To: design team
Subject: kick-off, swing unit for the overhead assembly robot

Builders of relay and meter assembly lines want the bench under the robot kept free. We need the unit that hangs from our rail carriage: a compact robot arm that swings, lifts and turns a tool, delivered with pneumatic vacuum tooling. Plan for 300 a year.

**Motion**
- Arm 300 mm, vertical stroke 200 mm, payload 5 kg, tool inertia up to 0.04 kg m².
- Swing ±168° at 400°/s, wrist ±360° at 720°/s, both at full speed within 0.15 s. Lift 1,500 mm/s, reached within half the stroke. Two-shift duty.
- Repeatability ±0.02 mm in plan.

**Fit**
- Carriage foot 120 x 110 mm: four M8 on 102 x 92 mm, two 6 mm pins. A channel 46 mm wide and 25 mm high takes the supply lines from the swing axis to one side.
- Whatever swings may rise 50 mm above the mounting face. What stands still may rise 110 mm, beside the foot.
- With the lift up, no rigid part of the arm, nor the tool flange, hangs lower than 260 mm.
- Mass with tooling at most 16 kg.
- Tool flange to ISO 9409-1-31.5-4-M5.

**Tooling and supply**
- Pick parts of up to 2 g by vacuum, at least 135 mm beside the wrist axis.
- Ten user signals at the arm. Air up to 0.59 MPa. Drives sit in our 200 V controller.

**Safety and service**
- A blow to the tool must signal a stop.
- After a power cut at rest, the load sinks no more than 5 mm.
- Users can shorten the swing with a mechanical stop.
- No grease may fall on the work.
- Leads that flex can be changed on the rail, leaving the other wiring alone.

**Cost**
EUR 6,000 a unit including bought parts, and EUR 30,000 for tooling. Processes and suppliers are open.

## Design

**What 5 kg at 300 mm asks for**

I estimate 2.8 kg for the outer lift stage with the wrist, 1.1 kg for an intermediate stage and 0.5 kg for the tool. With payload, the lift moves 9.4 kg.

- Lift: 1.5 m/s within 100 mm needs 1.5² / 0.2 = 11.3 m/s². Upward that is 9.4 x (9.8 + 11.3) = 198 N.
- Swing: 8.3 kg taken at 300 mm gives 0.75 kg m². Arm, intermediate stage and tool inertia add about 0.11. Reaching 7.0 rad/s in 0.15 s takes 40 N m.
- Wrist: 0.04 x 12.6 / 0.15 = 3.4 N m.

**A lift that stays under the rail**

A quill at the arm's end, as on many assembly robots, would stand its whole 200 mm stroke above the arm. A single slide fares no better. Its guide blocks span 112 mm, so its rails need 312 mm and would rise about 105 mm above the mounting face. The limit is 50 mm.

I therefore split the stroke into two stages, 109.5 and 90.5 mm. The tallest slider then ends 31.5 mm above the face, or 34 mm in overtravel. Whatever on the lift passes the belt cover stays outside a 135 mm radius, because the cover's corners reach 133.5 mm.

The lift motor lies lengthwise in the arm, under the swing reducer. Upright, its 135 mm body and 30 mm shaft would push the arm's underside to about 290 mm.

**Keeping the swing axis free for the lines**

A motor on the swing axis would fill the carriage's channel and send every line round the outside of a 336° joint. So the swing reducer is hollow and the motor stands 90 mm to the side, at least 3.5 mm clear of the carriage foot. Its top is 92 mm above the mounting face.

A 5M belt, 320 mm long and 15 mm wide, runs from 24 to 32 teeth. The size 25 strain wave unit has its circular spline as output, which makes 51:1, so the total is 68:1. A precision planetary gearbox with one arc-minute of play would alone move the tool 0.09 mm.

| Axis | Needed | Available, rated / peak | Motor speed |
|---|---|---|---|
| Swing | 40 N m | 39 / 98 N m, reducer's limit | 4,530 rpm |
| Lift | 198 N | 150 / 250 N | 1,790 rpm |
| Wrist | 3.4 N m | 3.5 / 8.3 N m, reducer's limit | 6,000 rpm |

The swing motor's 1.3 N m would give 88 N m before losses, so the reducer decides. The lift's mean over nonstop strokes is √((198² + 14²) / 2) = 140 N.

**Driving two stages with one pinion**

The 400 W lift motor turns a module 1, 16-tooth pinion against a rack on the outer slider. At 8 mm radius, 150 N takes 1.2 N m of its 1.3. Tooth bending at 250 N is about 250 / (10.5 x 1 x 0.3) = 79 MPa. Flank pressure, which governs the teeth's life, has yet to be worked out. The teeth stand 57 mm ahead of the motor's front bearing. A 6804 bearing in the slide base cuts that overhang to 20 mm.

The middle slider has no drive. A belt loop between the stages would keep them in step, but adds pulleys and cost. Instead the slider rides on a foot of the outer one until its hook lands on the base. Downward acceleration of 11.3 m/s² exceeds gravity, so weight alone would let it lag. Magnets add 33 N. Shock absorbers take each landing and pick-up, ½ x 1.1 x 1.5² = 1.2 J. On the way up, the pick-up also loads the outer stage with about 1.1 x 1.5² / (2 x 0.0075) = 165 N for some 10 ms, so its speed dips.

Each stage has two size 12 rails and four blocks. The outer load puts 175 N x 0.16 m = 28 N m on the base's blocks, or 190 N a block at 74.5 mm pitch. Swinging adds loads of the same order, and such blocks are rated in kilonewtons. Urethane buffers 2.5 mm beyond each end are there to catch a runaway. Upward it brings ½ x 9.4 x 1.5² = 10.6 J plus the motor's push, and must end within 5.5 mm, before the drip tray meets the base; a crash test has to show that.

**Wrist and tooling**

A 50 W motor drives a size 11 strain wave unit directly. A cast bracket 100 mm long carries the wrist out to 300 mm. A lip seal sits below the output bearing, above the work.

Below the ISO flange hangs a pneumatic collision sensor with a switch, then a bar with the vacuum tip 151 mm off axis. An ejector, two regulators and four valves ride on the arm.

**Processes for 300 a year**

Housing, arm and wrist bracket are A356 sand castings, each with one core, 1.2° draft and 2.5 mm of milling stock. Die-casting tools for three pieces this size would exceed the tooling budget. Milling the hollow arm from solid would waste most of the block.

The sliders are milled from 7075 plate, because rail seats and shoulders need one accurate set-up. Round pieces are turned from 6061 or steel. Sheet covers and sheet brackets are laser cut and bent; only the bottom cover needs a press tool. Pinion and rack are 42CrMo4. The rack is cut from quenched and tempered bar, so that no later hardening bends it.

Motors, reducers, belt, rails, absorbers, valves and connectors are bought. Swing and lift share one 60 mm motor frame.

**Lines that twist, roll and coil**

The harness goes down a fixed-to-the-arm tube inside the fast hollow shaft. It is tied above the joint and again deep in the arm, so 250 mm of loose cores takes the twist. The wrist's leads leave the arm's side and hang in a rolling loop. The tool's tubes hang in a two-turn coil.

**Building it and getting back in**

The reducer goes into the housing first, then the belt. Each pulley has a single flange, on opposite sides, so the motor's pulley can be lowered into the loop. The motor slides 1.5 mm each way to tension it.

The slide is built on the bench from the outer slider inward. The rack is set to 0.12 mm of backlash before it is pinned. Motor and slide enter the arm together, followed by bracket, wrist, wiring, covers, drip tray and tooling.

The rolling leads have plugs above the bottom cover and under the wrist cover. Slit grommets let them come out sideways.

**Check against the brief**

- Arm, stroke, carriage pattern and line channel: met, at 300 mm, 200 mm and 102 x 92 mm; the tied lines take 24 x 22 mm of the channel's 46 x 25.
- ISO flange: bolt circle, pin and 20 mm recess met; rim missed, at 47 mm where the standard has 40, so tools must centre in the recess. The flange must get a 40 mm rim; how its screws then reach the reducer has to be worked out.
- Swing range: met; the stop screws touch at 171°. A screw in a side lug shortens that side to 81°, but the mechanical stop is missed: the screws are rigid, and a full-speed blow on them is to be tested. The arm brings ½ x 0.86 x 7.0² = 21 J, and the fast-turning parts of its drive add to that, so the stops must be buffered and sized for both, which may take larger lugs. The buffers may touch only past 168°, where the 10 mm screw heads, 66 mm from the axis, are just 2 x 66 x sin 6° - 10 = 3.8 mm apart; whether they find room is open.
- Wrist range: met by the drive; the coil's following to be tested.
- Speeds and acceleration with 5 kg: swing and wrist met by calculation, with the payload centred on the wrist axis. The lift meets them downward; upward is to be tested, since the pick-up comes at 90.5 mm, just before full speed is due. The swing needs about a twentieth of each cycle at rest or steady speed. The wrist motor is at its top speed, with no reserve.
- Two-shift duty: to be tested. The lift's 140 N of 150 leaves little for friction and pick-ups, and the life of twisting cores, rolling loop, absorbers, pinion teeth and both reducers, which run at about their rated torque, is unproven.
- Repeatability: to be tested.
- Heights: met, at 34 mm of 50 swinging, 92 mm of 110 standing, and 235 mm of 260 down to the drip tray.
- Mass: 13.5 kg of 16 estimated; met, to be weighed.
- Vacuum pickup: 151 mm where 135 are asked, met. At 0.09 MPa the 2 mm bore pulls 0.28 N, enough to lift 2 g. Swing and wrist braking together from full speed push such a part sideways with about 0.002 x 80 = 0.16 N, which a bare metal tip may not hold by friction; the heaviest parts may need slower turns with it, to be tested. A second tip for them, bought and not in the model, comes in the box, with a rubber lip and a 4 mm mouth, which small parts may not cover: at 1.1 N they need a friction of 0.15, and rubber on dry metal gives about 0.5.
- User signals: met. Ten lines end at a 19-pole socket, and two more poles carry the collision switch. With 12 poles the ejector's vacuum switch would take three of the ten lines, so it has three poles and three cores of its own. The user lead's 13 cores, each 1.1 mm thick, pack into 4.24 x 1.1 = 4.7 mm, and so keep to its 5 mm in the swing joint's tube.
- Drives in the 200 V controller: met; the unit carries none, and its three motors are 200 V types.
- Air at 0.59 MPa: leak test to follow.
- Stop after a blow: switch provided; trip load to be tested.
- Sinking: the brake holds 2.2 / 0.008 = 275 N against 92 N. If it bites in 20 ms, the load sinks about 3 mm; to be tested.
- Grease: both reducers are sealed, but the lift's rack and pinion are open below, and its guide rails can drip too. A milled tray of 45 x 94 mm hangs from the lift foot, rides with the outer slider and reaches under all of them. The lift drops faster than oil falls, so felt in the tray holds the oil. Fast swings may still throw grease past the rim; not assured, to be tested.
- Changing flexing leads: met for the wrist's rolling leads; missed for the cores that twist in the swing joint, which are part of the harness, and for the collision sensor's lead, which ends inside the user plug. The twisting cores must become separate leads, with plugs on both sides of the joint that pass its tube and the grommet above it; whether they do so beside the other leads has to be tried. The sensor's lead needs a plug at each end; how the one at the sensor turns clear of the tool's coil has to be worked out.
- Unit cost and tooling: not costed; both must be, against EUR 6,000 and EUR 30,000, before release. Sand castings, the shared motor frame and the undriven middle stage serve them.

Three weak spots stay open. End buffers must be renewed after a full-speed crash, which the buyer has yet to be asked about. The middle slider lands on an absorber in every long stroke, so its life test must set when to renew it. The tool's coil hangs in the open, and needs a guard if trials show that it catches.

The model that follows doesn't have the changes asked for above yet. All of them hold up its release, the swing stops first, because people may trust those to keep the arm away.

design.py (build123d, millimetres) builds the pieces and their assembly, and ends with product, the parts list, where each made piece names the folder of its shop programs. Its other words: bodies: what moves as one, the first standing still; joins: how the copies of a body hold; joints: a tree, each at 0 in the pose drawn; after: joints that move first; stops: copies that meet at the end of a range; couples: gears, screws, belts and cables; followers: pushed along until they touch; cables: drawn only; order: each copy with the way it comes from, and how far; show: about six seconds of the product at work; stands: false if it is held, hung or bolted down; mounted: what a wall, door or bench holds; slack: loose by nature, but captive; part_of: the larger machine; yearly: how many are made in a year; spec: the ratings, loads, sizes and flows of such a product; drives: what moves each axis; tools: tool points with their payload; unit: two parts of one bought reducer or screw; tolerances: datums, sizes and fits that matter, by piece. Part 1 of 5:

FILE: design.py
"""Swing unit of an overhead four-axis assembly robot: 300 mm arm, 200 mm telescopic lift, 5 kg payload, with a user's vacuum tooling.

It hangs from the carriage of an overhead rail, which is not part of it. Heights are measured from the arm's underside.
"""

import math
from collections import namedtuple
from functools import cache

from build123d import *


# ---------------------------------------------------------------- sizes

# Axes
ARM = 300  # swing axis to wrist axis
LIFT = 200  # stroke of both stages together
SWING, WRIST_TURN = 168, 360  # each way
OVERTRAVEL = 2.5  # from each end of the lift's stroke to its buffer
HOUSING_TURN = -4
MID_WRIST = 180  # the middle of the wrist's range: the pickup bar points away from the arm, and the tool's lines hang unwound

# Shop
DRAFT, STOCK = 1.2, 2.5  # of the sand castings
LEAD_IN = 0.4
PRESS, SLIP = 0.02, 0.03  # a dowel's hole is reamed this much smaller in one piece, and this much larger in the other
DOWEL_SLOT = 5.5  # the second dowel of a pair enters a slot of this length, which takes up the error of their pitch
SHEET, PLATE, PANEL_T, THICK_PLATE = 1.21, 1.9, 2.66, 3.42
PITCH = {2.5: 0.45, 3: 0.5, 4: 0.7, 5: 0.8, 6: 1, 8: 1.25}
CLEARANCE = {2.5: 2.9, 3: 3.4, 4: 4.5, 5: 5.5, 6: 6.6, 8: 9}
CAP_HEAD = {3: (5.5, 2.5), 4: (7, 3), 5: (8.5, 4), 6: (10, 5)}  # head and key of ISO 4762
PAN_HEAD = {2.5: (5, 2.1), 3: (5.6, 2.4), 4: (8, 3.1)}  # ISO 7045

# Servo motors: frame, pilot, screw circle, screw, shaft, shaft length, flange thickness, body radius, bearing
Servo = namedtuple("Servo", "frame pilot circle screw shaft reach flange body bearing")
LARGE, SMALL = Servo(60, 50, 70, 4, 14, 30, 7, 30.5, (15, 35, 11)), Servo(38, 30, 45, 3, 8, 25, 6, 19.3, (9, 20, 6))
PILOT_H, FLAT, SEAM_Z = 3, 0.5, 17
SWING_STACK = (71, 90, 116)  # where frame, end shield and encoder cap end
LIFT_STACK = (71, 109, 135)  # with the brake
WRIST_STACK = (40, 52, 74)

# Housing
HOUSING_R, HOUSING_Z = 58, 124
FLANGE_X, FLANGE_Y, FLANGE_Z, TOP_Z = 60, 55, 213, 221
MOUNT_X, MOUNT_Y, MOUNT_SEAT_R, MOUNT_Z = 51, 46, 8, 214
MOUNT_PIN = (-54, 34)
HARNESS_WAY_X, HARNESS_WAY_Z = 23, 218  # the carriage bears on the flange to each side of this way, and bridges the harness in it
TOP_RECESS_R, TOP_RECESS_Z, TOP_HOLE_R, TOP_SCREW_R = 46, 216, 35, 39.5
MOTOR_OFF, MOTOR_Z, SHELF_T = 90, 197, 10
TAKE_UP, NUT_SEAT_R, NUT_SEAT_Z, NUT_PLATE = 1.5, 42, 189, (58, 23.5, 4.76)  # the motor slides each way to tension the belt; side, hole radius and thickness of its nut plate
BOX_X, BOX_Y, BOX_Z, CROWN_SLOPE, CROWN_R = 41, 127, 158, 10, 190
SWEEP_R = 135  # what passes the belt cover on the lift stays outside this circle, which clears the cover's corners
BOX_SCREW_Y, BOX_SCREW_Z = (-72, -102), 192
BOX_EDGE_Y, SHELF_TAPER, SEAT_RUN_OUT_R = 60.7, 1, 5  # the belt cover's open edge; its milled seats narrow toward its welded end, which can't spring open
BELT_WAY_X, BELT_WAY_Z = 29, 164
LUG_Z, LUG_TOP, LUG_R, STOP_R = 127, 143, 8, 66
STRIP_X, STRIP_Z, STRIP_SCREW_X, STRIP_FLAT_Z = 36, (211, 221), 30, 205
STRIP_BEND_X, TONGUE_X, TONGUE_L, TONGUE_Z, TONGUE_TIE_Y = 18, 10, 27, 219.6, (36, 46)

# Swing reducer, a hollow strain wave unit of size 25
GEAR_Z, GEAR_SEAT_Z, GEAR_H = 106, 143, 55.5
GEAR_R, OUTPUT_R, GEAR_SCREW_R, OUTPUT_SCREW_R = 55, 42.5, 51, 38.5
HOLLOW_R, INPUT_R, PULLEY_SCREW_R, TUBE_SCREW_R = 14.5, 19, 16.75, 27
RING_Z, RING_H, RING_SINK = 119, 5.3, 2
TUBE_R, TUBE_BORE_R, TUBE_H, TUBE_FLANGE_R, TUBE_FLANGE_T = 13.5, 11.5, 100, 31, 3

# Swing belt, 5M profile
BELT_PITCH, BELT_LINE, BELT_T, BELT_W, BELT_Z = 5, 0.57, 1.6, 15, 167.5
MOTOR_TEETH, INPUT_TEETH, GROOVE_R, GROOVE_DEPTH, TOOTH_TIP_R = 24, 32, 1.6, 2.2, 0.45
PULLEY_Z, PULLEY_H, PULLEY_WEB = GEAR_Z + GEAR_H, 22.5, 5.5
BELT_FLANGE = (3, 1.5)  # height and thickness; each pulley has one, on opposite sides, so that the motor's slides into the belt

# Arm
ARM_R, ARM_H, ARM_REAR_R, PAD_X = 54, 116, 47, 19
NOSE_Y, NOSE_H, NOSE_X, FRONT_X, FRONT_H = 45, 100, 116, 123, 128
WALL, RIM_H, CEILING_Z, DECK_Z, DECK_HOLE_R = 5, 8, 95.5, 98, 33
BOSS_Z, RIB_Y = 119, 4
EARTH_AT, STAY_AT = (OUTPUT_SCREW_R, 0), (-1, OUTPUT_SCREW_R)  # under the deck
STAY_X, STAY_W, STAY_TIE_Z = 5.7, 8, 45  # a cable stay's leg from its screw, its width, and the height of its tie
POCKET_X, POCKET_Y, POCKET_H, SCOOP_Z = 86, 33, 18, 12.5
FRONT_SCREW_Y, FRONT_SCREW_Z, FRONT_SEAT_X = 39, (6.5, 80, 122), 117.3
FRONT_DOWELS = [(-31, 108), (31, 108)]
USER_HOLE_X, USER_HOLE_Z = 85, (24, 59.5)
COVER_SCREWS = [(x, side * y) for x, y in ((-41, 31), (46, 40), (119, 32)) for side in (-1, 1)]
DISH_R, DISH_Y, DISH_X, DISH_DEPTH = 40, 25, 106, 3
PANEL_X, PANEL_Z, PANEL_EDGE = (58, 114), (26, 68), 5
SOCKET_AT, SOCKET_SQUARE, EXIT_AT = (80, 46), 20, (101, 52.5)
EXIT_SLOT = 5.5  # the wrist's leads are laid into their grommet through it
REAR_Z, REAR_WRAP, REAR_SCREW_Z, REAR_WINDOW, REAR_EXIT_Z = (19, 92), 42, (23, 88), (17, 27, 83.5), 36
MANIFOLD_Z, MANIFOLD_SCREWS, SPACER_H, BOARD = 64.5, 14, 8, (30, 36, 1.6)
BOARD_CORNER, HEADER_PITCH, BOARD_PLUGS = 4, 2.5, {"J1": (11, 0), "J2": (-11, -11.25), "J3": (-11, 1.25)}  # JST XA, latching

# Lift: size 12 miniature rails and their blocks
RAIL_Y, RAIL_W, RAIL_H, RAIL_L, RAIL_PITCH, RAIL_END = 31, 12, 8, 230, 40, 15
BLOCK_W, BLOCK_L, BLOCK_H, BLOCK_HOLES, GUIDE_H = 27, 37.5, 10, (20, 15), 13
LIP = 2  # each rail lies this deep against its shoulder
SHOULDER_Y = RAIL_Y - BLOCK_W / 2  # the blocks on the rack's side lie against shoulders; the others find their place on their rail
BLOCK_ROOM = BLOCK_L / 2 + 0.75
SLIDE_Y, BASE_T, LAND_T, BASE_BLOCK_Z, BASE_CORNER = 45, 11, 21, (33.5, 108), 3
BASE_GROOVE_Y, BASE_GROOVE_FLOOR = 33, 15  # the rails pass the side lands in grooves
MIDDLE_X = FRONT_X + BASE_T + GUIDE_H - LIP
MIDDLE_T, MIDDLE_Z, MIDDLE_BLOCK_Z, MIDDLE_RAIL_Z = 17.5, (2, 252.5), (34.5, 119.5), 7
HOOK, HOOK_Z, HOOK_NOTCH, HOOK_CHAMFER = 18, 237.5, (8, 2.5), 1.5
MIDDLE_TRAVEL = HOOK_Z - FRONT_H  # until the hook lands on the slide base
CHANNEL_Y, CHANNEL_FLOOR, BLOCK_FLOOR, GROOVE_FLOOR, SLOT_Y = 17.3, 6, 8, 12, 10.2
GROOVE_Y = (RAIL_Y - RAIL_W / 2 - 1, RAIL_Y + RAIL_W / 2 + 1)
STEP_Y, SHOULDER_L, RACK_REBATE = 14.3, 24, (3.4, 3)  # the middle slider's shoulders stand on a step, which the rack's rebate passes
OUTER_X = MIDDLE_X + BLOCK_FLOOR + GUIDE_H - LIP
OUTER_T, OUTER_Y, OUTER_H, OUTER_RAIL_Z, SPINE_Y, SPINE_T = 8, 40, 251, 12, (-9, 19), 11
PINION_Z, MODULE, PINION_TEETH, SHIFT, BACKLASH = 42, 1, 16, 0.3, 0.06
SPACER_T, PINION_X, PINION_HUB, PINION_NECK, PINION_FACE, PINION_BORE = 16, 113, (12.5, 21), (6.8, 30), (39, 49.5), 25
PINION_BEARING, BEARING_FLOAT = (20, 32, 7), 0.5  # 6804; its outer ring floats between the spacer and a lip, as the motor's bearings locate the shaft
SPACER_ACCESS_D = 4.2  # the pinion's set screws go in through the motor spacer
KEY_W, KEY_L, KEY_Z, KEYWAY_DEPTHS, KEYWAY_L = 5, 12, 7, (3, 2.3), 16  # DIN 6885; the depths in shaft and hub
RACK_W, RACK_Y, RACK_Z, RACK_SCREW_Y = 12, 16.8, (20, 251), 13
RACK_HOLE_Z = [30 + 23 * k for k in range(10)]
ABSORBER_Y, LUG_Y, LUG_H, LUG_CHAMFER, BASE_LUG_Z, OUTER_LUG_Z = 52.5, 58.5, 15, 2, 69, 174
ABSORBER_L, ABSORBER_CAP, ABSORBER_STROKE, CUSHION = 55, 19, 8, 7.5  # a solid stop takes the load before the plunger bottoms
PAD_L, PAD_W, PAD_T, PAD_CORNER = 11, 12, 3, (4, 9.5)
TEE_Y, TEE_STEM, TEE_Z, TEE_SCREW_Z = 16, 9, (190, 227), (195.5, 208, 220.5)
LANDING_Z, PICK_UP_Z = 218, 214  # undersides of the two pads
FOOT_H, FOOT_Y, FOOT_BOSS, FOOT_SCREW = 8, -2.5, (12, 15), (8.5, 6)  # its boss: middle, half width and top; offset and height of its screws
TRAY_X, TRAY_Y, TRAY_Z, TRAY_WALL, TRAY_FLOOR, FELT_T = (-38, 7), 47, (-14, -8), 1.5, 2, 2  # the drip tray's rim stays below the slide base through the upper buffer's stroke
TRAY_POST_R, TRAY_POST_Y, TRAY_GRIP = 5, 30, 5.5
# Two pairs of magnets hold the middle slider on the foot with 33 N, so that it follows the 3 g with which the controller brakes the lift
MAGNET, MAGNET_PITCH, MAGNET_GAP, MAGNET_X, MAGNET_BOSS = (8, 5), 9, 0.3, 12.3, (9.4, 9)
# Each end buffer stops the lift with its payload from full speed, and is renewed after such a crash
# Their rubber is solid urethane, 95 Shore A, and no softer grade will do
BUFFER_T, UPPER_PAD, LOWER_PAD, LOWER_PAD_T = 10, (16, 12), (13.5, 7, 20), 12  # the lower one's widths at foot and tip, and its height
HEEL_Y, HEEL_Z, NOTCH_Y, NOTCH_FLOOR = 12, 10, 13, 3  # the middle slider's heel carries the upper buffer into a notch of the base
LEDGE_Y, LEDGE_Z, LEDGE_ROOM = -10.5, 64, 26  # a ledge in its channel carries the lower one
LOWER_STOP_Y, LOWER_STOP_H, LOWER_STOP_SUNK = (-16.8, -9.8), 30, 2
GUIDE_X, GUIDE_Y, GUIDE_TOP, GUIDE_SCREW, KEEPER_Z = 10.5, 22, 214, (4.7, (24, 50, 127)), (155, 192)
CLIP_SCREW, CLIP_Z, CLIP_Y, LOOP_SLANT = (4.5, (61, 70)), (57, 72, 79), 16, 28
SPARE_Z = (95, 236)  # unused holes in the edges of slide base and outer slider

BRACKET_X, BRACKET_L = OUTER_X + OUTER_T, 100
ROOT_T, ROOT_H, END_T, END_Y, END_Z, WEB_Y, WEB_Z = 10.5, 128, 8.5, 42, (21.5, 129), 26, (124, 90)
SLOTS, SLOT_W = ((30, 34, 103), (70, 33, 77)), 11
WEB_HOLE_X, WEB_HOLE_Z = (43.5, 58.5), (42, 78)
JOINT_Y, JOINT_SCREW_Z, JOINT_DOWEL_Z = 34, (34, 74), 59

# Wrist; its reducer is a strain wave unit of size 11
WRIST_BACK = BRACKET_X + BRACKET_L - ARM
WRIST_R, WRIST_Z, WRIST_MOTOR_Z = 31.5, 14, 48
WRIST_STEP_Z = 19.5  # the housing's flat back runs down to here, clear of the bracket's cast underside
EAR_T, EAR_Y, EAR_Z = 8, (25, 40), (21, 92)
SMALL_GEAR_R, SMALL_GEAR_TOP, SMALL_SCREW_R, SMALL_FLANGE_Z, CAM_SCREW_Z = 22, 35, 26.5, 9, 38.5
SEAL_R, SEAL_DEPTH = 16.4, 0.8
HOOD_SLANT, HOOD_SLOT = 22, (-8.3, 13, 5.5)
HOOD_R, HOOD_Z, HOOD_SCREW_Z, HOOD_ENTRY = 34, (22.5, 128), (42, 82), (-21.5, 112)
TOOL_R, TOOL_Z, TOOL_T, TOOL_SCREW_R = 23.5, -2, 6, 19.5
ISO_R, ISO_RECESS_R = 15.75, 10  # ISO 9409-1-31.5-4-M5

# Tooling
ADAPTER_T, SENSOR_H, SENSOR_SCREW_R = 8.5, 17, 20.7
STEM_H, HUB_R, HUB_H, HUB_SCREW_R = 14, 19, 12.5, 14.5
SENSOR_Z = TOOL_Z - ADAPTER_T - SENSOR_H
HUB_Z = SENSOR_Z - STEM_H - HUB_H
BAR_X, BAR_W, BAR_H, BAR_SUNK, BAR_SCREW_X = (-162, -4), 10, 11.5, 4, (-8, -15)
TIP_X, TIP_R, TIP_L, PORT_Z = -151, 4, 14, 8
BAR_Z = HUB_Z + BAR_SUNK - BAR_H
HUNG = TIP_L - BAR_Z  # the arm's underside above the raised tip

# Air bracket and what it carries
AIR_X, AIR_Z, AIR_STEP, AIR_SHELF = (-66, 56), (-8, 77), (-30, 64), 60
REGULATORS, REGULATOR_OUT = ((31, 40), (-41, 28)), 25  # x and z of the ports; the axis from the plate
FORK_T, FORK_Z, FORK_X, FORK_SCREW, FORK_TOP = 2.28, 14, 21.5, (17, 28), 35
EJECTOR_X, EJECTOR_Y, EJECTOR_SCREW_X = (-3, 39), -105, (4, 24)

# ---------------------------------------------------------------- features

WAYS = {"+X": (1, 0, 0), "-X": (-1, 0, 0), "+Y": (0, 1, 0), "-Y": (0, -1, 0), "+Z": (0, 0, 1), "-Z": (0, 0, -1)}
PLANES = {"X": Plane.YZ, "Y": Plane.XZ, "Z": Plane.XY}
CUT, KEEP = Mode.SUBTRACT, Mode.INTERSECT
Holes = namedtuple("Holes", "kind d depth face places through sink sunk pitch")


def on(face, at):
    """A place whose z points out of a face."""
    return Plane(origin=at, z_dir=WAYS[face]).location


def ring_of(radius, count, z, start=0):
    return [(radius * math.cos(a), radius * math.sin(a), z) for a in (math.radians(start + 360 * k / count) for k in range(count))]


def shifted(places, x=0, y=0, z=0):
    return [(p[0] + x, p[1] + y, p[2] + z) for p in places]


def plane_at(axis, at):
    return PLANES[axis].offset(-at if axis == "Y" else at)


def outline(points, plane=Plane.XY):
    """A sketch through corners (u, v) or (u, v, radius)."""
    with BuildSketch(plane) as sketch:
        Polygon(*[p[:2] for p in points], align=None)
        for u, v, *radius in points:
            if radius and radius[0]:
                fillet(sketch.vertices().sort_by_distance((u, v, 0))[0], radius[0])
    return sketch.sketch


def frame(u0, u1, v0, v1, radius=0):
    return [(u0, v0, radius), (u1, v0, radius), (u1, v1, radius), (u0, v1, radius)]


def mirrored(half):
    """Corners on one side of v = 0, and their mirror image."""
    return half + [(u, -v, *radius) for u, v, *radius in reversed(half) if v]


def prism(points, axis, start, end, mode=Mode.ADD):
    """An outline extruded along an axis; its corners are (y, z), (x, z) or (x, y)."""
    extrude(outline(points, plane_at(axis, start)), amount=end - start, dir=WAYS["+" + axis], mode=mode)


def drafted(points, axis, half, mode=Mode.ADD):
    """An outline on the parting plane, extruded both ways with draft."""
    parting = PLANES[axis]
    with BuildPart() as both:
        extrude(outline(points, parting), amount=half)
        draft([f for f in both.faces() if abs(f.normal_at().dot(parting.z_dir)) < 0.01], parting, DRAFT)
        mirror(about=parting)
    add(both.part, mode=mode)


def turned(points, mode=Mode.ADD):
    """A section (r, z) revolved about z."""
    revolve(outline(points, Plane.XZ), Axis.Z, mode=mode)


def block(x0, x1, y0, y1, z0, z1, mode=Mode.ADD):
    with Locations((min(x0, x1), min(y0, y1), min(z0, z1))):
        Box(abs(x1 - x0), abs(y1 - y0), abs(z1 - z0), align=Align.MIN, mode=mode)


def rod(radius, length, face, *places, mode=Mode.ADD):
    """Cylinders that start at the places and run toward a side."""
    with Locations(*[on(face, p) for p in places]):
        Cylinder(radius, length, align=(Align.CENTER, Align.CENTER, Align.MIN), mode=mode)


def tapped(size, depth, face, places, through=False, pitch=None):
    return Holes("tap", size, depth, face, places, through, 0, 0, pitch or PITCH[size])


def drilled(d, depth, face, places, through=True, sink=0, sunk=0):
    return Holes("drill", d, depth, face, places, through, sink, sunk, 0)


def reamed(d, depth, face, places, through=False):
    return Holes("ream", d, depth, face, places, through, 0, 0, 0)


def core_d(holes):
    """The drill that goes before a tap or reamer."""
    return {"tap": round(holes.d - holes.pitch + 0.001, 2 if holes.d < 3 else 1), "ream": round(holes.d - (0.2 if holes.d < 13 else 0.5), 1), "drill": holes.d}[holes.kind]


def core_depth(holes):
    return holes.depth + {"tap": 1.5 * holes.pitch, "ream": 0.6, "drill": 0}[holes.kind]


def hole_shape(holes):
    r, core, deep = holes.d / 2, core_d(holes) / 2, core_depth(holes)
    if holes.sink:
        mouth = [(holes.sink / 2, 0), (holes.sink / 2, -holes.sunk), (r, -holes.sunk)]
    else:
        mouth = [(r + 0.3, 0), (r, -0.3)] if holes.kind == "ream" else [(r, 0)]
    if holes.through:
        end = [(0, -holes.depth)]
    else:
        end = [(core, -holes.depth), (core, -deep)] * (holes.kind != "drill") + [(0, -deep - core * math.tan(math.radians(20)))]
    with BuildPart() as hole:
        turned([(0, 0), *mouth, (r, -holes.depth), *end])
    return hole.part


def make_holes(table):
    for holes in table:
        shape = hole_shape(holes)
        with Locations(*[on(holes.face, p) for p in holes.places]):
            add(shape, mode=CUT)


def dowel_slot(at):
    """Corners (y, z) of the slot for the second 4 mm dowel of a pair."""
    _, y, z = at
    return frame(y - DOWEL_SLOT / 2, y + DOWEL_SLOT / 2, z - (4 + SLIP) / 2, z + (4 + SLIP) / 2, 2)


def folded(line, t, radius, axis, start, end, mode=Mode.ADD):
    """Sheet whose mid-line runs through the corners, bent with an inside radius (or each corner's own), and extruded along an axis."""
    with BuildSketch(plane_at(axis, start)) as section:
        with BuildLine():
            FilletPolyline(*[p[:2] for p in line], radius=[(p[2] if len(p) > 2 else radius) + t / 2 for p in line[1:-1]])
        trace(line_width=t)
    extrude(section.sketch, amount=end - start, dir=WAYS["+" + axis], mode=mode)


def edges_where(part, test):
    """Edges whose ends and middle all pass a test of (x, y, z)."""
    return [e for e in part.edges() if all(test(*e.position_at(t)) for t in (0, 0.5, 1))]


def inside_corners(part, test):
    """The sharp hollow edges whose middle passes a test of (x, y, z)."""
    found = []
    for edge in part.edges():
        middle = edge.position_at(0.5)
        if test(*middle):
            normals = [face.normal_at(middle) for face in part.faces() if edge in face.edges()]
            if len(normals) == 2 and normals[0].get_angle(normals[1]) > 20 and part.is_inside(middle + (normals[0] - normals[1]).normalized() * 0.05):
                found.append(edge)
    return found


def near(a, b, within=0.01):
    return abs(a - b) < within


def screw_square(servo, z):
    return ring_of(servo.circle / 2, 4, z, 45)


# ---------------------------------------------------------------- swing joint

SHELF_X, SHELF_Y = BOX_X - SHEET, BOX_Y - SHEET - 1.5
MOUNT_HOLES = [(x * MOUNT_X, y * MOUNT_Y, MOUNT_Z) for x in (-1, 1) for y in (-1, 1)]
GEAR_SCREWS = ring_of(GEAR_SCREW_R, 12, 0, 15)
OUTPUT_SCREWS = ring_of(OUTPUT_SCREW_R, 12, 0, 15)
PULLEY_SCREWS = ring_of(PULLEY_SCREW_R, 4, 0)
TUBE_SCREWS = ring_of(TUBE_SCREW_R, 3, 0)
TOP_SCREWS = ring_of(TOP_SCREW_R, 3, 0, 30)
STRIP_SCREW_Z = sum(STRIP_Z) / 2
STRIP_SCREWS = [(side * STRIP_SCREW_X, FLANGE_Y, STRIP_SCREW_Z) for side in (-1, 1)]
BOX_SCREWS = {face: [(side * SHELF_X, y, BOX_SCREW_Z) for y in BOX_SCREW_Y] for face, side in (("+X", 1), ("-X", -1))}
HOUSING_HOLES = [
    tapped(4, 9.2, "-Z", shifted(GEAR_SCREWS, z=GEAR_SEAT_Z)),
    tapped(6, 11.5, "-Z", ring_of(STOP_R, 4, LUG_Z)),
    drilled(CLEARANCE[8], TOP_Z - MOUNT_Z, "+Z", shifted(MOUNT_HOLES, z=TOP_Z - MOUNT_Z)),
    reamed(6 - PRESS, TOP_Z - FLANGE_Z + 1.5, "+Z", [(*MOUNT_PIN, TOP_Z)], through=True),
    reamed(6, TOP_Z - FLANGE_Z + 1.5, "+Z", [(-MOUNT_PIN[0], -MOUNT_PIN[1], TOP_Z)], through=True),  # for the carriage's diamond pin
    drilled(CLEARANCE[4] + 2 * TAKE_UP, SHELF_T + 1, "+Z", shifted(screw_square(LARGE, MOTOR_Z), y=-MOTOR_OFF)),
    tapped(3, 9, "+Z", shifted(TOP_SCREWS, z=TOP_RECESS_Z), through=True),
    tapped(5, 8.5, "+Y", STRIP_SCREWS),
    *[tapped(3, 6, face, places) for face, places in BOX_SCREWS.items()],
]


MOTOR_SLOT = frame(-LARGE.pilot / 2 - 0.05, LARGE.pilot / 2 + 0.05, -MOTOR_OFF - LARGE.pilot / 2 - TAKE_UP, -MOTOR_OFF + LARGE.pilot / 2 + TAKE_UP, LARGE.pilot / 2 - 0.1)
BOX_SEAT = [(SHELF_X - SHELF_TAPER, -BOX_Y - 5), (SHELF_X, BOX_SCREW_Y[1] - 4), (SHELF_X, SEAT_RUN_OUT_R - BOX_EDGE_Y, SEAT_RUN_OUT_R), (FLANGE_X, SEAT_RUN_OUT_R - BOX_EDGE_Y), (FLANGE_X, -BOX_Y - 5)]
BOX_SEATS = [[(side * x, *rest) for x, *rest in BOX_SEAT] for side in (-1, 1)]


def box_section(inset, top):
    """Corners (x, z) of the belt cover's crowned section, this far inside its skin."""
    x, slope = BOX_X - inset, math.radians(CROWN_SLOPE)
    apex = BOX_Z - BOX_X * math.tan(slope) + inset / math.cos(slope)
    knee = (apex + x * math.tan(slope), 2 * SHEET - inset)
    return [(-x, top), (-x, *knee), (0, apex, CROWN_R - inset), (x, *knee), (x, top)]


@cache
def housing_skin():
    """The outside as cast, parted at x = 0."""
    low, high, root = HOUSING_Z - STOCK, TOP_Z + STOCK, HOUSING_R - 8
    with BuildPart() as lug:
        prism(mirrored([(root, LUG_R + 2.5), (STOP_R + LUG_R, LUG_R - 0.5, LUG_R - 1.5)]), "Z", low - 2, BOX_Z)
        turned([(root - 2, low - 2), (80, low - 2), (80, LUG_TOP - 2), (root - 2, LUG_TOP + 8)], KEEP)
        fillet(edges_where(lug, lambda x, y, z: z > LUG_TOP - 3), 2.5)
    with BuildPart() as flange:
        drafted(frame(-FLANGE_Y - 0.6, FLANGE_Y + STOCK, FLANGE_Z - 12, high + 0.7), "X", FLANGE_X)
        fillet([e for e in edges_where(flange, lambda x, y, z: near(abs(x), FLANGE_X)) if e.length < 50], 4)
        with BuildPart(mode=KEEP):
            drafted(frame(-70, 70, FLANGE_Z - 1.8, high + 5), "X", 70)
            turned([(0, FLANGE_Z - 14), (HOUSING_R, FLANGE_Z - 14), (HOUSING_R, FLANGE_Z - 0.4, 4), (HOUSING_R + 5, FLANGE_Z - 0.4), (HOUSING_R + 5, TOP_Z), (0, TOP_Z)])
            drafted([(0, FLANGE_Z - 6), (70, FLANGE_Z - 6), (70, TOP_Z), (0, TOP_Z)], "X", STRIP_X + 3)  # pad behind the locating strip
    with BuildPart() as barrel:
        with Locations((0, 0, low - 2)):
            Cylinder(HOUSING_R, FLANGE_Z - low + 2, rotation=(0, 0, -45), align=(Align.CENTER, Align.CENTER, Align.MIN))
        with PolarLocations(0, 4):
            add(lug.part)
        fillet([e for e in edges_where(barrel, lambda x, y, z: near(math.hypot(x, y), HOUSING_R, 0.05) and z < BOX_Z) if e.bounding_box().max.Z > low], 3)
        drafted(frame(-90, 90, low - 0.6, high), "X", 85, KEEP)
    with BuildPart() as duct:
        drafted(frame(-HOUSING_R - 1.8, -20, BOX_Z - 10, MOTOR_Z + STOCK), "X", BOX_X)
        fillet(edges_where(duct, lambda x, y, z: near(abs(x), BOX_X) and z > MOTOR_Z), 2.4)
        prism(box_section(0, TOP_Z), "Y", -HOUSING_R - 5, 0, KEEP)
    with BuildPart() as skin:
        add([barrel.part, flange.part, duct.part])
        drafted(frame(-SHELF_Y - 0.4, -HOUSING_R + 0.3, MOTOR_Z - SHELF_T - 0.4, MOTOR_Z + STOCK), "X", BOX_X)
    return skin.part


@cache
def housing_room():
    """What the core leaves hollow."""
    r, rim = HOUSING_R - 6, GEAR_SCREW_R - 7
    with BuildPart() as room:
        turned([(0, HOUSING_Z - 8), (GEAR_R - STOCK, HOUSING_Z - 8), (GEAR_R - STOCK, GEAR_SEAT_Z - STOCK, 3), (rim, GEAR_SEAT_Z - STOCK, 2), (rim, GEAR_SEAT_Z + 13, 3), (r, GEAR_SEAT_Z + 21, 5),
                (r, TOP_RECESS_Z - 8, 5), (TOP_HOLE_R, TOP_RECESS_Z - 8, 2), (TOP_HOLE_R, TOP_RECESS_Z + STOCK, 1), (TOP_RECESS_R - STOCK, TOP_RECESS_Z + STOCK, 2), (TOP_RECESS_R - STOCK, TOP_Z + 8), (0, TOP_Z + 8)])
        prism(frame(-BELT_WAY_X, BELT_WAY_X, BELT_WAY_Z + 0.5, MOTOR_Z - SHELF_T - 0.5, 4), "Y", -HOUSING_R - 8, -20)
    return room.part


def make_housing(holes=HOUSING_HOLES):
    with BuildPart() as housing:
        add(housing_skin())
        add(housing_room(), mode=CUT)
        block(-90, 90, -90, 90, HOUSING_Z - 10, HOUSING_Z, CUT)
        block(-90, 90, -90, 90, TOP_Z, TOP_Z + 10, CUT)
        turned(frame(HOUSING_R + 0.3, 90, HOUSING_Z - 1, LUG_Z), CUT)
        turned([(0, HOUSING_Z), (GEAR_R + LEAD_IN, HOUSING_Z), (GEAR_R, HOUSING_Z + LEAD_IN), (GEAR_R, GEAR_SEAT_Z), (0, GEAR_SEAT_Z)], CUT)
        rod(MOUNT_SEAT_R, 8, "-Z", *MOUNT_HOLES, mode=CUT)  # seats of the mounting screws
        rod(TOP_RECESS_R, 10, "+Z", (0, 0, TOP_RECESS_Z), mode=CUT)
        block(-50, 50, -BOX_Y - 5, -HOUSING_R - 0.3, MOTOR_Z, MOTOR_Z + 5, CUT)
        prism(MOTOR_SLOT, "Z", MOTOR_Z - SHELF_T - 2, MOTOR_Z, CUT)
        for seat in BOX_SEATS:
            prism(seat, "Z", MOTOR_Z - SHELF_T - 1, MOTOR_Z + STOCK, CUT)
        rod(NUT_SEAT_R, 6, "-Z", (0, -MOTOR_OFF, NUT_SEAT_Z), mode=CUT)
        block(-70, 70, FLANGE_Y, 70, STRIP_FLAT_Z, TOP_Z, CUT)
        block(-HARNESS_WAY_X, HARNESS_WAY_X, 0, FLANGE_Y, HARNESS_WAY_Z, TOP_Z, CUT)
        make_holes(holes)
    return housing.part


# ---------------------------------------------------------------- arm

FRONT_SCREWS = [(FRONT_X, side * FRONT_SCREW_Y, z) for side in (-1, 1) for z in FRONT_SCREW_Z]
PANEL_SCREWS = [(x, -NOSE_Y, z) for x in (PANEL_X[0] + PANEL_EDGE, PANEL_X[1] - PANEL_EDGE) for z in (PANEL_Z[0] + PANEL_EDGE, PANEL_Z[1] - PANEL_EDGE)]
AIR_SCREWS = [(0, -ARM_R, z) for z in USER_HOLE_Z]
REAR_SCREWS = [(-ARM_R, 0, z) for z in REAR_SCREW_Z]
PANEL_WINDOW = frame(PANEL_X[0] + 9.5, PANEL_X[1] - 5, PANEL_Z[0] + 7.5, PANEL_Z[1] - 7.5, 5)
REAR_OPENING = frame(-REAR_WINDOW[0], REAR_WINDOW[0], *REAR_WINDOW[1:], 5)
SEAT_RELIEFS = [frame(FRONT_SEAT_X - 6, FRONT_SEAT_X, z - below, z + above, 2.5) for z, below, above in zip(FRONT_SCREW_Z, (12, 7, 7), (7.5, 7, 12))]
SEAT_Y = POCKET_Y + 1.2
BASE_DOWELS, BASE_DOWEL_DEPTH = [(FRONT_X, y, z) for y, z in FRONT_DOWELS], 5.5
STAY_SCREWS = [(side * STAY_AT[0], side * STAY_AT[1], GEAR_Z) for side in (1, -1)]
ARM_HOLES = [
    drilled(CLEARANCE[4], GEAR_Z - DECK_Z, "+Z", shifted(OUTPUT_SCREWS, z=GEAR_Z)),
    tapped(4, GEAR_Z - DECK_Z, "+Z", [(*EARTH_AT, GEAR_Z)], through=True),
    tapped(3, GEAR_Z - DECK_Z, "+Z", STAY_SCREWS, through=True),
    tapped(6, 11.5, "+Z", [(STOP_R, 0, BOSS_Z)]),
    tapped(3, 6, "-Z", [(x, y, 0) for x, y in COVER_SCREWS]),
    drilled(CLEARANCE[5], FRONT_X - FRONT_SEAT_X, "+X", FRONT_SCREWS),
    reamed(4 + SLIP, BASE_DOWEL_DEPTH, "+X", BASE_DOWELS[1:]),
    tapped(5, 9, "-Y", AIR_SCREWS, through=True),
    tapped(3, 8, "-Y", PANEL_SCREWS, through=True),
    tapped(5, 9, "+Y", [(0, ARM_R, z) for z in USER_HOLE_Z], through=True),
    tapped(4, 6, "+Y", [(USER_HOLE_X, NOSE_Y, z) for z in USER_HOLE_Z], through=True),
    tapped(3, 6, "-X", REAR_SCREWS, through=True),
]


def barrel_plan(z):
    """The arm's round end, with a flat pad on each side."""
    blend = PAD_X + 7
    side = math.sqrt(ARM_R**2 - blend**2)
    with BuildSketch(Plane.XY.offset(z)) as plan:
        with BuildLine():
            Polyline((blend, side), (PAD_X, ARM_R), (-ARM_R, ARM_R), (-ARM_R, -ARM_R), (PAD_X, -ARM_R), (blend, -side))
            ThreePointArc((blend, -side), (ARM_R, 0), (blend, side))
        make_face()
        fillet(plan.vertices().group_by(Axis.X)[0], ARM_REAR_R)
        fillet(plan.vertices().filter_by_position(Axis.X, PAD_X - 1, blend + 1), 5)
    return plan.sketch


def key_pocket(z0, z1):
    """A pocket in the arm's side that lets a key reach a screw of the slide."""
    out = NOSE_Y + 11
    section = [(POCKET_Y, z0 + 0.8, 7), (out, z0 - 0.8), (out, z1 + 0.8), (POCKET_Y, z1 - 0.8, 7)]
    with BuildPart() as pocket:
        revolve(outline(section, plane_at("X", POCKET_X)), Axis((POCKET_X, out, 0), (0, 0, 1)), -90)
        prism(section, "X", POCKET_X, NOSE_X + 1)
        prism([(0, 0), (NOSE_X - 1.2, 0), (NOSE_X + 0.4, out + 5), (0, out + 5)], "Z", z0 - 5, z1 + 5, KEEP)
    return pocket.part


@cache
def arm_skin():
    """The outside as cast, parted at y = 0."""
    low, lean, front = -STOCK - 0.6, NOSE_Y * math.tan(math.radians(DRAFT)), FRONT_X + STOCK + 0.5
    pockets = [key_pocket(FRONT_SCREW_Z[1] - POCKET_H / 2, FRONT_SCREW_Z[1] + POCKET_H / 2), key_pocket(-14, SCOOP_Z)]
    flange = NOSE_X - lean
    with BuildPart() as nose:
        drafted([(0, low - 3), (front + 6, low - 3), (front + 6, FRONT_H + lean), (flange, FRONT_H + lean, 3.5), (flange, NOSE_H + lean, 18), (0, NOSE_H + lean)], "Y", NOSE_Y)
        fillet(edges_where(nose, lambda x, y, z: near(abs(y), NOSE_Y) and z > NOSE_H - 1), 2.2)
    with BuildPart() as rib:
        drafted([(ARM_R - 8, NOSE_H - 6), (NOSE_X + 3, NOSE_H - 6), (NOSE_X + 3, FRONT_H - 5.5), (STOP_R, ARM_H - 2), (ARM_R - 8, ARM_H - 2)], "Y", RIB_Y)
        fillet(edges_where(rib, lambda x, y, z: near(abs(y), RIB_Y) and z > ARM_H - 3), 2.5)
    with BuildPart() as boss:  # takes the stop screw
        turned([(0, NOSE_H - 2), (LUG_R + 3.5, NOSE_H - 2), (LUG_R + 3.5, NOSE_H + 0.4), (LUG_R, NOSE_H + 0.4, 3), (LUG_R, BOSS_Z + STOCK, 1.5), (0, BOSS_Z + STOCK)])
        block(ARM_R - STOP_R - 6, 0, 1 - LUG_R, LUG_R - 1, NOSE_H - 2, ARM_H - 1)
    with BuildPart() as skin:
        with Locations((0, 0, low - 6)):
            Cylinder(ARM_R, ARM_H + 20, rotation=(0, 0, 180), align=(Align.CENTER, Align.CENTER, Align.MIN))
        add(nose.part)
        fillet([e for e in edges_where(skin, lambda x, y, z: near(math.hypot(x, y), ARM_R, 0.02) and x > PAD_X and z < NOSE_H + 2) if e.bounding_box().max.Z > 0], 4)
        add(rib.part)
        fillet(inside_corners(skin.part, lambda x, y, z: abs(y) < RIB_Y + 0.1 and x > ARM_R - 8 and z > NOSE_H), 2.5)
        extrude(barrel_plan(low - 6), amount=ARM_H + 20)
        with BuildPart(mode=KEEP):
            drafted(frame(-70, 140, low - 10, ARM_H + STOCK + 0.6), "Y", 60)
            block(STOP_R, 140, -60, 60, 0, 140)
        with Locations((STOP_R, 0, 0)):
            add(boss.part)
        drafted(frame(-70, front, low, 140), "Y", 60, KEEP)
        for pocket in pockets:
            add([pocket, mirror(pocket, Plane.XZ, mode=Mode.PRIVATE)], mode=CUT)
    return skin.part


@cache
def arm_room():
    """What the core leaves hollow."""
    inner, tunnel, neck, step = ARM_R - WALL, LARGE.frame / 2 + 1.5, POCKET_Y - WALL - 1, PANEL_X[0]
    with BuildPart() as barrel:
        with BuildSketch(Plane.XY.offset(RIM_H)) as plan:
            Circle(inner)
            Rectangle(200, 2 * (inner - 3), mode=KEEP)
            add(outline(frame(0, step, -NOSE_Y + WALL, NOSE_Y - WALL, 6)))
            fillet([v for v in plan.vertices() if near(math.hypot(v.X, v.Y), inner) and not near(v.Y, 0)], 6)
        extrude(amount=CEILING_Z - RIM_H)
        fillet(barrel.edges().filter_by(Plane.XY), 3)
    with BuildPart() as flanks:
        block(step - 10, NOSE_X - 2, -NOSE_Y + WALL, NOSE_Y - WALL, SCOOP_Z + WALL + 1, FRONT_SCREW_Z[1] - POCKET_H / 2 - WALL)
        fillet(flanks.edges(), 4)
    with BuildPart() as room:
        add([barrel.part, flanks.part])
        prism(frame(-tunnel, tunnel, PINION_Z - tunnel, PINION_Z + tunnel, 7), "X", step - 10, FRONT_X + 8)
        prism(frame(-neck, neck, PINION_Z, CEILING_Z, 5), "X", step - 10, FRONT_X + 8)
        rod(inner - WALL, RIM_H + 12, "+Z", (0, 0, -10))
        prism(frame(0, step - 6, -NOSE_Y + 2 * WALL, NOSE_Y - 2 * WALL, 5), "Z", -10, RIM_H + 2)
        prism(frame(0, NOSE_X - 6, -neck, neck, 5), "Z", -10, PINION_Z)
        turned([(0, CEILING_Z - 2), (DECK_HOLE_R - STOCK, CEILING_Z - 2), (DECK_HOLE_R - STOCK, GEAR_Z + STOCK, 2), (OUTPUT_R - STOCK, GEAR_Z + STOCK, 3), (OUTPUT_R - STOCK, ARM_H + 10), (0, ARM_H + 10)])
    return room.part


def make_arm(holes=ARM_HOLES):
    with BuildPart() as arm:
        add(arm_skin())
        add(arm_room(), mode=CUT)
        block(-60, 140, -60, 60, -10, 0, CUT)
        block(FRONT_X, 140, -60, 60, -10, 140, CUT)
        rod(ARM_R + 5, 10, "+Z", (0, 0, ARM_H), mode=CUT)
        block(0, STOP_R + LUG_R + 0.5, -12, 12, BOSS_Z, BOSS_Z + 5, CUT)
        turned([(0, CEILING_Z - 1), (OUTPUT_SCREW_R + 5, CEILING_Z - 1), (OUTPUT_SCREW_R + 5, DECK_Z), (DECK_HOLE_R, DECK_Z), (DECK_HOLE_R, GEAR_Z), (OUTPUT_R, GEAR_Z), (OUTPUT_R, ARM_H - LEAD_IN), (OUTPUT_R + LEAD_IN, ARM_H), (0, ARM_H)], CUT)
        prism(PANEL_WINDOW, "Y", -NOSE_Y - 1, -NOSE_Y + WALL + 1, CUT)
        prism(REAR_OPENING, "X", -ARM_R - 1, -ARM_R + 10, CUT)
        for relief in SEAT_RELIEFS:
            prism(relief, "Y", SEAT_Y, NOSE_Y + 1, CUT)
            prism(relief, "Y", -NOSE_Y - 1, -SEAT_Y, CUT)
        prism(dowel_slot(BASE_DOWELS[0]), "X", FRONT_X - BASE_DOWEL_DEPTH, FRONT_X, CUT)
        make_holes(holes)
    return arm.part


# ---------------------------------------------------------------- wrist bracket


def joint_holes(x):
    return [(x, side * JOINT_Y, z) for side in (-1, 1) for z in JOINT_SCREW_Z]


def joint_dowels(x):
    return [(x, side * JOINT_Y, JOINT_DOWEL_Z) for side in (-1, 1)]


ROOT_SEAT = frame(ROOT_T, ROOT_T + 6, JOINT_SCREW_Z[0] - 7, JOINT_SCREW_Z[1] + 7, 2.5)
ROOT_SEAT_Y, ROOT_DOWEL_DEPTH = JOINT_Y - 4.2, 7.5
BRACKET_HOLES = [
    drilled(CLEARANCE[4], ROOT_T, "-X", joint_holes(0)),
    reamed(4 + SLIP, ROOT_T, "-X", joint_dowels(0)[1:], through=True),
    drilled(CLEARANCE[3], ROOT_T, "-X", joint_dowels(0)[:1]),
    tapped(4, END_T + 1, "+X", joint_holes(BRACKET_L), through=True),
    reamed(4 - PRESS, END_T + 1, "+X", joint_dowels(BRACKET_L), through=True),
    *[tapped(4, WALL + 1, face, [(x, side * WEB_Y, z) for x in WEB_HOLE_X for z in WEB_HOLE_Z], through=True) for face, side in (("+Y", 1), ("-Y", -1))],
]


def web_line(drop):
    """The S-curve of the bracket's back."""
    return [(ROOT_T + 19, WEB_Z[0] - drop, 48 - drop), (BRACKET_L - END_T - 19, WEB_Z[1] - drop, 48 + drop)]


@cache
def bracket_skin():
    """The outside as cast, parted at y = 0."""
    back, front, root, end = -STOCK - 0.5, BRACKET_L + STOCK + 0.5, ROOT_T + 2.4, BRACKET_L - END_T - 0.9
    with BuildPart() as skin:
        drafted([(back, -0.4), (12, -0.4, 20), (50, 16, 150), (front, END_Z[0] + 0.3), (front, END_Z[1] + 0.9), (end, END_Z[1] + 0.9), (end, END_Z[0] + 5, 5), (50, 22, 150), (root, 9, 7), (root, ROOT_H), (back, ROOT_H)], "Y", END_Y + 1)
        prism(mirrored([(back - 1, OUTER_Y - 0.7), (front + 1, END_Y + 0.2)]), "Z", -5, 140, KEEP)
        fillet([e for e in edges_where(skin, lambda x, y, z: abs(y) > WEB_Y and z > ROOT_H - 2 and x < root + 1)], 14)
        drafted([(2, 5), (50, 19), (end + 4, END_Z[0] + 3), (end + 4, WEB_Z[1]), *web_line(0)[::-1], (2, WEB_Z[0])], "Y", WEB_Y)
        fillet(edges_where(skin, lambda x, y, z: near(abs(y), WEB_Y) and z > WEB_Z[1] - 2), 4)
        fillet(edges_where(skin, lambda x, y, z: near(abs(y), WEB_Y) and z < END_Z[0] + 15), 3)
    return skin.part


@cache
def bracket_room():
    """What the core leaves hollow."""
    with BuildPart() as room:
        prism([(ROOT_T + 0.5, -12), (BRACKET_L - END_T - 0.5, -12), (BRACKET_L - END_T - 0.5, WEB_Z[1] - WALL), *web_line(WALL)[::-1], (ROOT_T + 0.5, WEB_Z[0] - WALL)], "Y", -WEB_Y + WALL, WEB_Y - WALL)
        fillet([e for e in room.edges() if e.center().Z > 0 and (near(abs(e.center().Y), WEB_Y - WALL) or not ROOT_T + 1 < e.center().X < BRACKET_L - END_T - 1)], 3)
    return room.part


def make_wrist_bracket(holes=BRACKET_HOLES):
    with BuildPart() as bracket:
        add(bracket_skin())
        add(bracket_room(), mode=CUT)
        block(-10, 0, -50, 50, -10, 140, CUT)
        block(-1, SPINE_T - OUTER_T + 0.5, SPINE_Y[0] - 0.5, SPINE_Y[1] + 0.5, -10, 140, CUT)
        block(BRACKET_L, BRACKET_L + 10, -50, 50, -10, 140, CUT)
        with BuildSketch(Plane.XZ):
            for x, z0, z1 in SLOTS:
                with Locations((x, (z0 + z1) / 2)):
                    SlotOverall(z1 - z0, SLOT_W, rotation=90)
        extrude(amount=WEB_Y + 1, both=True, mode=CUT)
        prism(ROOT_SEAT, "Y", ROOT_SEAT_Y, END_Y, CUT)
        prism(ROOT_SEAT, "Y", -END_Y, -ROOT_SEAT_Y, CUT)
        prism(dowel_slot(joint_dowels(0)[0]), "X", 0, ROOT_DOWEL_DEPTH, CUT)
        make_holes(holes)
    return bracket.part


# ---------------------------------------------------------------- turned pieces of the swing joint

FIT = 0.04  # play of a pilot, taken off its diameter
RING_TOP = GEAR_SEAT_Z - 18.7
RING_OUTSIDE = [(GEAR_R - FIT, RING_H), (GEAR_R - FIT, HOUSING_Z - RING_Z - 0.3), (HOUSING_R, HOUSING_Z - RING_Z - 0.3), (HOUSING_R, LEAD_IN), (HOUSING_R - LEAD_IN, 0)]
RING_BORE_R = OUTPUT_R + 1
RING_HOLES = [drilled(CLEARANCE[4], RING_H, "-Z", GEAR_SCREWS, sink=7.5, sunk=RING_SINK)]


def make_joint_ring(holes=RING_HOLES):
    with BuildPart() as ring:
        turned([(RING_BORE_R, RING_H), *RING_OUTSIDE, (RING_BORE_R, 0)])
        make_holes(holes)
    return ring.part


def pulley_r(teeth):
    return teeth * BELT_PITCH / math.tau - BELT_LINE


def belt_grooves(teeth, z0, z1):
    r = pulley_r(teeth)
    with BuildSketch(Plane.XY.offset(z0)) as grooves:
        Circle(r + 1)
        with BuildSketch(mode=CUT) as wheel:
            Circle(r)
            with PolarLocations(r - GROOVE_DEPTH + GROOVE_R + 2, teeth):
                SlotCenterToCenter(4, 2 * GROOVE_R, mode=CUT)
            fillet([v for v in wheel.vertices() if near(math.hypot(v.X, v.Y), r)], TOOTH_TIP_R)
    extrude(grooves.sketch, amount=z1 - z0, mode=CUT)


PULLEY_HUB_R, PULLEY_SKIRT, PULLEY_BORE_R, PULLEY_ROOM_R = 21.5, 3, 14.2, 20
PULLEY_HOLES = [drilled(CLEARANCE[3], PULLEY_WEB, "+Z", shifted(PULLEY_SCREWS, z=PULLEY_WEB))]


def make_hollow_pulley(holes=PULLEY_HOLES):
    r = pulley_r(INPUT_TEETH)
    with BuildPart() as pulley:
        turned([(INPUT_R + LEAD_IN, -PULLEY_SKIRT), (PULLEY_HUB_R, -PULLEY_SKIRT), (PULLEY_HUB_R, PULLEY_WEB), (r, PULLEY_WEB), (r, PULLEY_H), (PULLEY_ROOM_R, PULLEY_H), (PULLEY_ROOM_R, PULLEY_WEB),
                (PULLEY_BORE_R, PULLEY_WEB), (PULLEY_BORE_R, 0), (INPUT_R, 0), (INPUT_R, LEAD_IN - PULLEY_SKIRT)])
        turned(frame(PULLEY_HUB_R, r + BELT_FLANGE[0], PULLEY_WEB - BELT_FLANGE[1], PULLEY_WEB))
        belt_grooves(INPUT_TEETH, PULLEY_WEB, PULLEY_H)
        make_holes(holes)
    return pulley.part


TUBE_HOLES = [drilled(CLEARANCE[3], TUBE_FLANGE_T, "-Z", shifted(TUBE_SCREWS, z=-TUBE_FLANGE_T))]
TUBE_PILOT = (INPUT_R + 1 - FIT / 2, 1.5)
TUBE_OUTSIDE = [(TUBE_R - 0.3, TUBE_H), (TUBE_R, TUBE_H - 0.3), (TUBE_R, TUBE_PILOT[1]), (TUBE_PILOT[0] - LEAD_IN, TUBE_PILOT[1]), (TUBE_PILOT[0], TUBE_PILOT[1] - LEAD_IN), (TUBE_PILOT[0], 0), (TUBE_FLANGE_R, 0), (TUBE_FLANGE_R, -TUBE_FLANGE_T)]
TUBE_MOUTHS = (0.6, 2.5)  # chamfers that spare the cables, at the top and at the flange


def make_cable_tube(holes=TUBE_HOLES):
    top, bottom = TUBE_MOUTHS
    with BuildPart() as tube:
        turned([*TUBE_OUTSIDE, (TUBE_BORE_R + bottom, -TUBE_FLANGE_T), (TUBE_BORE_R, bottom - TUBE_FLANGE_T), (TUBE_BORE_R, TUBE_H - top), (TUBE_BORE_R + top, TUBE_H)])
        make_holes(holes)
    return tube.part


NUT_PLATE_HOLES = [tapped(4, NUT_PLATE[2], "+Z", screw_square(LARGE, 0), through=True)]


def make_nut_plate(holes=NUT_PLATE_HOLES):
    """Slides under the housing's shelf with the swing motor, and clamps it."""
    side, hole, t = NUT_PLATE
    with BuildPart() as plate:
        prism(frame(-side / 2, side / 2, -side / 2, side / 2, 4), "Z", -t, 0)
        rod(hole, t, "-Z", (0, 0, 0), mode=CUT)
        make_holes(holes)
    return plate.part


# ---------------------------------------------------------------- lift

FINE = 1  # pitch of the absorbers' M8 thread


def block_places(heights):
    return [(side * RAIL_Y, z) for side in (-1, 1) for z in heights]


def block_screws(x, heights):
    return [(x, y + u * BLOCK_HOLES[0] / 2, z + v * BLOCK_HOLES[1] / 2) for y, z in block_places(heights) for u in (-1, 1) for v in (-1, 1)]


def rail_screws(x, start):
    return [(x, side * RAIL_Y, start + z) for side in (-1, 1) for z in range(RAIL_END, RAIL_L, RAIL_PITCH)]


def rail_seats(z0, z1):
    """Each rail lies against the outer wall of its groove."""
    for side in (-1, 1):
        prism(frame(side * (RAIL_Y - RAIL_W / 2 - 0.2), side * (RAIL_Y + RAIL_W / 2), z0, z1), "X", 0, LIP, CUT)
        prism(frame(side * (RAIL_Y - RAIL_W / 2 - 3), side * (RAIL_Y + RAIL_W / 2 + 3), z1 - 5.2, z1, 2.5), "X", 0, LIP, CUT)  # frees the corners of the rail's end


BLOCK_GRIP = 4.7
LIFT_SCREWS = [(0, x, PINION_Z + y) for x, y, _ in screw_square(LARGE, 0)]
CLIP_SCREWS = [(CLIP_SCREW[0], -SLIDE_Y, z) for z in CLIP_SCREW[1]]

BASE_BORE_R, BEARING_X = PINION_BEARING[1] / 2, PINION_X + PINION_HUB[1] - FRONT_X
BEARING_LIP = (BASE_BORE_R - 2, BEARING_X + PINION_BEARING[2] + BEARING_FLOAT)
NOTCH = frame(-NOTCH_Y, NOTCH_Y, -5, HEEL_Z + BUFFER_T + OVERTRAVEL, 3.5)
BASE_HOLES = [
    tapped(5, BASE_T, "-X", [(0, y, z) for _, y, z in FRONT_SCREWS if z == FRONT_SCREW_Z[-1]], through=True),
    tapped(5, BASE_T + 0.7, "-X", [(0, y, z) for _, y, z in FRONT_SCREWS if z != FRONT_SCREW_Z[-1]]),
    tapped(4, BASE_T, "-X", LIFT_SCREWS, through=True),
    reamed(4 - PRESS, BASE_T, "-X", [(0, y, z) for y, z in FRONT_DOWELS], through=True),
    drilled(CLEARANCE[3], BASE_T, "-X", block_screws(0, BASE_BLOCK_Z), sink=6, sunk=BASE_T - BLOCK_GRIP),
    tapped(8, LUG_H, "+Z", [(BASE_T / 2, ABSORBER_Y, BASE_LUG_Z + LUG_H)], through=True, pitch=FINE),
    tapped(3, 6, "-Y", [*CLIP_SCREWS, (CLIP_SCREW[0], -SLIDE_Y, SPARE_Z[0])]),
    tapped(4, 6, "+Z", [(BASE_T / 2, 0, FRONT_H)]),
]


def lug_outline(edge, z):
    """The absorber's lug, with a relief beside its lock nut."""
    top = z + LUG_H
    return [(edge, z, 3.5), (LUG_Y, z), (LUG_Y, top), (edge - 1.5, top, 2.5), (edge - 1.5, top + 5, 2.5), (edge, top + 6.5)]


def chamfer_lug(part):
    chamfer(part.edges().filter_by(Axis.Z).group_by(Axis.Y)[-1], LUG_CHAMFER)


def make_slide_base(holes=BASE_HOLES):
    """Its centre land holds the pinion's bearing, and is the shoulder of its guide blocks."""
    (lower, upper), (lip_r, lip_x) = BASE_BLOCK_Z, BEARING_LIP
    with BuildPart() as base:
        prism([(-SLIDE_Y, 0), (SLIDE_Y, 0), *lug_outline(SLIDE_Y, BASE_LUG_Z), (SLIDE_Y, FRONT_H, BASE_CORNER), (-SLIDE_Y, FRONT_H, BASE_CORNER)], "X", 0, LAND_T)
        block(BASE_T, LAND_T, SLIDE_Y, LUG_Y, 0, FRONT_H, CUT)
        chamfer_lug(base)
        for side, land in ((1, SHOULDER_Y), (-1, CHANNEL_Y)):
            block(BASE_T, LAND_T, side * land, side * BASE_GROOVE_Y, 0, FRONT_H, CUT)
            block(BASE_GROOVE_FLOOR, LAND_T, side * BASE_GROOVE_Y, side * GROOVE_Y[1], 0, FRONT_H, CUT)
            for span in ((lower - BLOCK_ROOM, lower + BLOCK_ROOM), (upper - BLOCK_ROOM, FRONT_H)):
                block(BASE_T, LAND_T, side * BASE_GROOVE_Y, side * SLIDE_Y, *span, CUT)
        prism(NOTCH, "X", NOTCH_FLOOR, LAND_T, CUT)
        make_holes([drilled(2 * lip_r, LAND_T, "-X", [(0, 0, PINION_Z)], sink=2 * BASE_BORE_R, sunk=lip_x)])
        chamfer(edges_where(base, lambda x, y, z: near(x, 0) and near(math.hypot(y, z - PINION_Z), BASE_BORE_R)), LEAD_IN)
        make_holes(holes)
    return base.part


TEE_SCREWS = [(TEE_STEM / 2, SLIDE_Y, z) for z in TEE_SCREW_Z]
MAGNET_Y, MAGNET_Z = [FOOT_Y + side * MAGNET_PITCH / 2 for side in (-1, 1)], FOOT_BOSS[1] + MAGNET_GAP
MIDDLE_MAGNETS = [(MAGNET_X, y, MAGNET_Z) for y in MAGNET_Y]
MIDDLE_HOLES = [
    tapped(3, GROOVE_FLOOR - LIP, "-X", rail_screws(LIP, MIDDLE_RAIL_Z), through=True),
    drilled(CLEARANCE[3], BLOCK_FLOOR, "-X", block_screws(0, MIDDLE_BLOCK_Z), sink=6, sunk=BLOCK_FLOOR - BLOCK_GRIP),
    tapped(3, 6.8, "+Y", TEE_SCREWS),
    drilled(MAGNET[0] + 0.1, MAGNET[1], "-Z", MIDDLE_MAGNETS, through=False),
]
PINION_SLOT = frame(-SLOT_Y, SLOT_Y, PINION_Z - SLOT_Y - 6, PINION_Z + MIDDLE_TRAVEL + SLOT_Y, SLOT_Y - 0.2)  # with room for the upper buffer's stroke


def make_middle_slider(holes=MIDDLE_HOLES):
    (low, high), ledge = MIDDLE_Z, MIDDLE_BLOCK_Z[0] + BLOCK_ROOM
    with BuildPart() as slider:
        prism([(0, low), (MIDDLE_T, low), (MIDDLE_T, high), (HOOK_CHAMFER - HOOK, high), (-HOOK, high - HOOK_CHAMFER), (-HOOK, HOOK_Z), (0, HOOK_Z)], "Y", -SLIDE_Y, SLIDE_Y)
        block(-HOOK_NOTCH[0], 0, -SLIDE_Y, SLIDE_Y, HOOK_Z, HOOK_Z + HOOK_NOTCH[1], CUT)
        rod(SWEEP_R, high, "+Z", (-MIDDLE_X, 0, 0), mode=CUT)
        block(-HOOK, 0, -HEEL_Y, HEEL_Y, low, HEEL_Z)
        rail_seats(low - 5, HOOK_Z - 0.2)
        block(CHANNEL_FLOOR, MIDDLE_T, -CHANNEL_Y, STEP_Y, low, high, CUT)  # way for the rack
        block(BLOCK_FLOOR, MIDDLE_T, STEP_Y, CHANNEL_Y, low, high, CUT)
        prism([(-CHANNEL_Y - 1, ledge - 5), (-CHANNEL_Y, ledge - 5), (-CHANNEL_Y, ledge, 2.5), (LEDGE_Y, ledge), (LEDGE_Y, LEDGE_Z), (-CHANNEL_Y - 1, LEDGE_Z)], "X", CHANNEL_FLOOR, MIDDLE_T)
        prism(frame(-GROOVE_Y[0], 0, LEDGE_Z, LEDGE_Z + LEDGE_ROOM, 2.5), "X", CHANNEL_FLOOR, MIDDLE_T, CUT)  # room for the lower buffer to bulge
        for side in (-1, 1):
            block(GROOVE_FLOOR, MIDDLE_T, side * GROOVE_Y[0], side * GROOVE_Y[1], low, high, CUT)
        for z in MIDDLE_BLOCK_Z:
            block(BLOCK_FLOOR, MIDDLE_T, -SLIDE_Y, SLIDE_Y, z - BLOCK_ROOM, z + BLOCK_ROOM, CUT)
            block(BLOCK_FLOOR, BLOCK_FLOOR + LIP, STEP_Y, SHOULDER_Y, z - SHOULDER_L / 2, z + SHOULDER_L / 2)
        block(CHANNEL_FLOOR, MIDDLE_T, -SLIDE_Y, SLIDE_Y, low, FOOT_H, CUT)
        block(CHANNEL_FLOOR, MIDDLE_T, FOOT_Y - MAGNET_BOSS[0], FOOT_Y + MAGNET_BOSS[0], MAGNET_Z, MAGNET_Z + MAGNET_BOSS[1])
        prism(PINION_SLOT, "X", 0, CHANNEL_FLOOR, CUT)
        make_holes(holes)
    return slider.part


RACK_SCREWS = [(0, RACK_SCREW_Y, z) for z in RACK_HOLE_Z[1:-1]]
RACK_DOWELS = [(0, RACK_SCREW_Y, z) for z in (RACK_HOLE_Z[0], RACK_HOLE_Z[-1])]
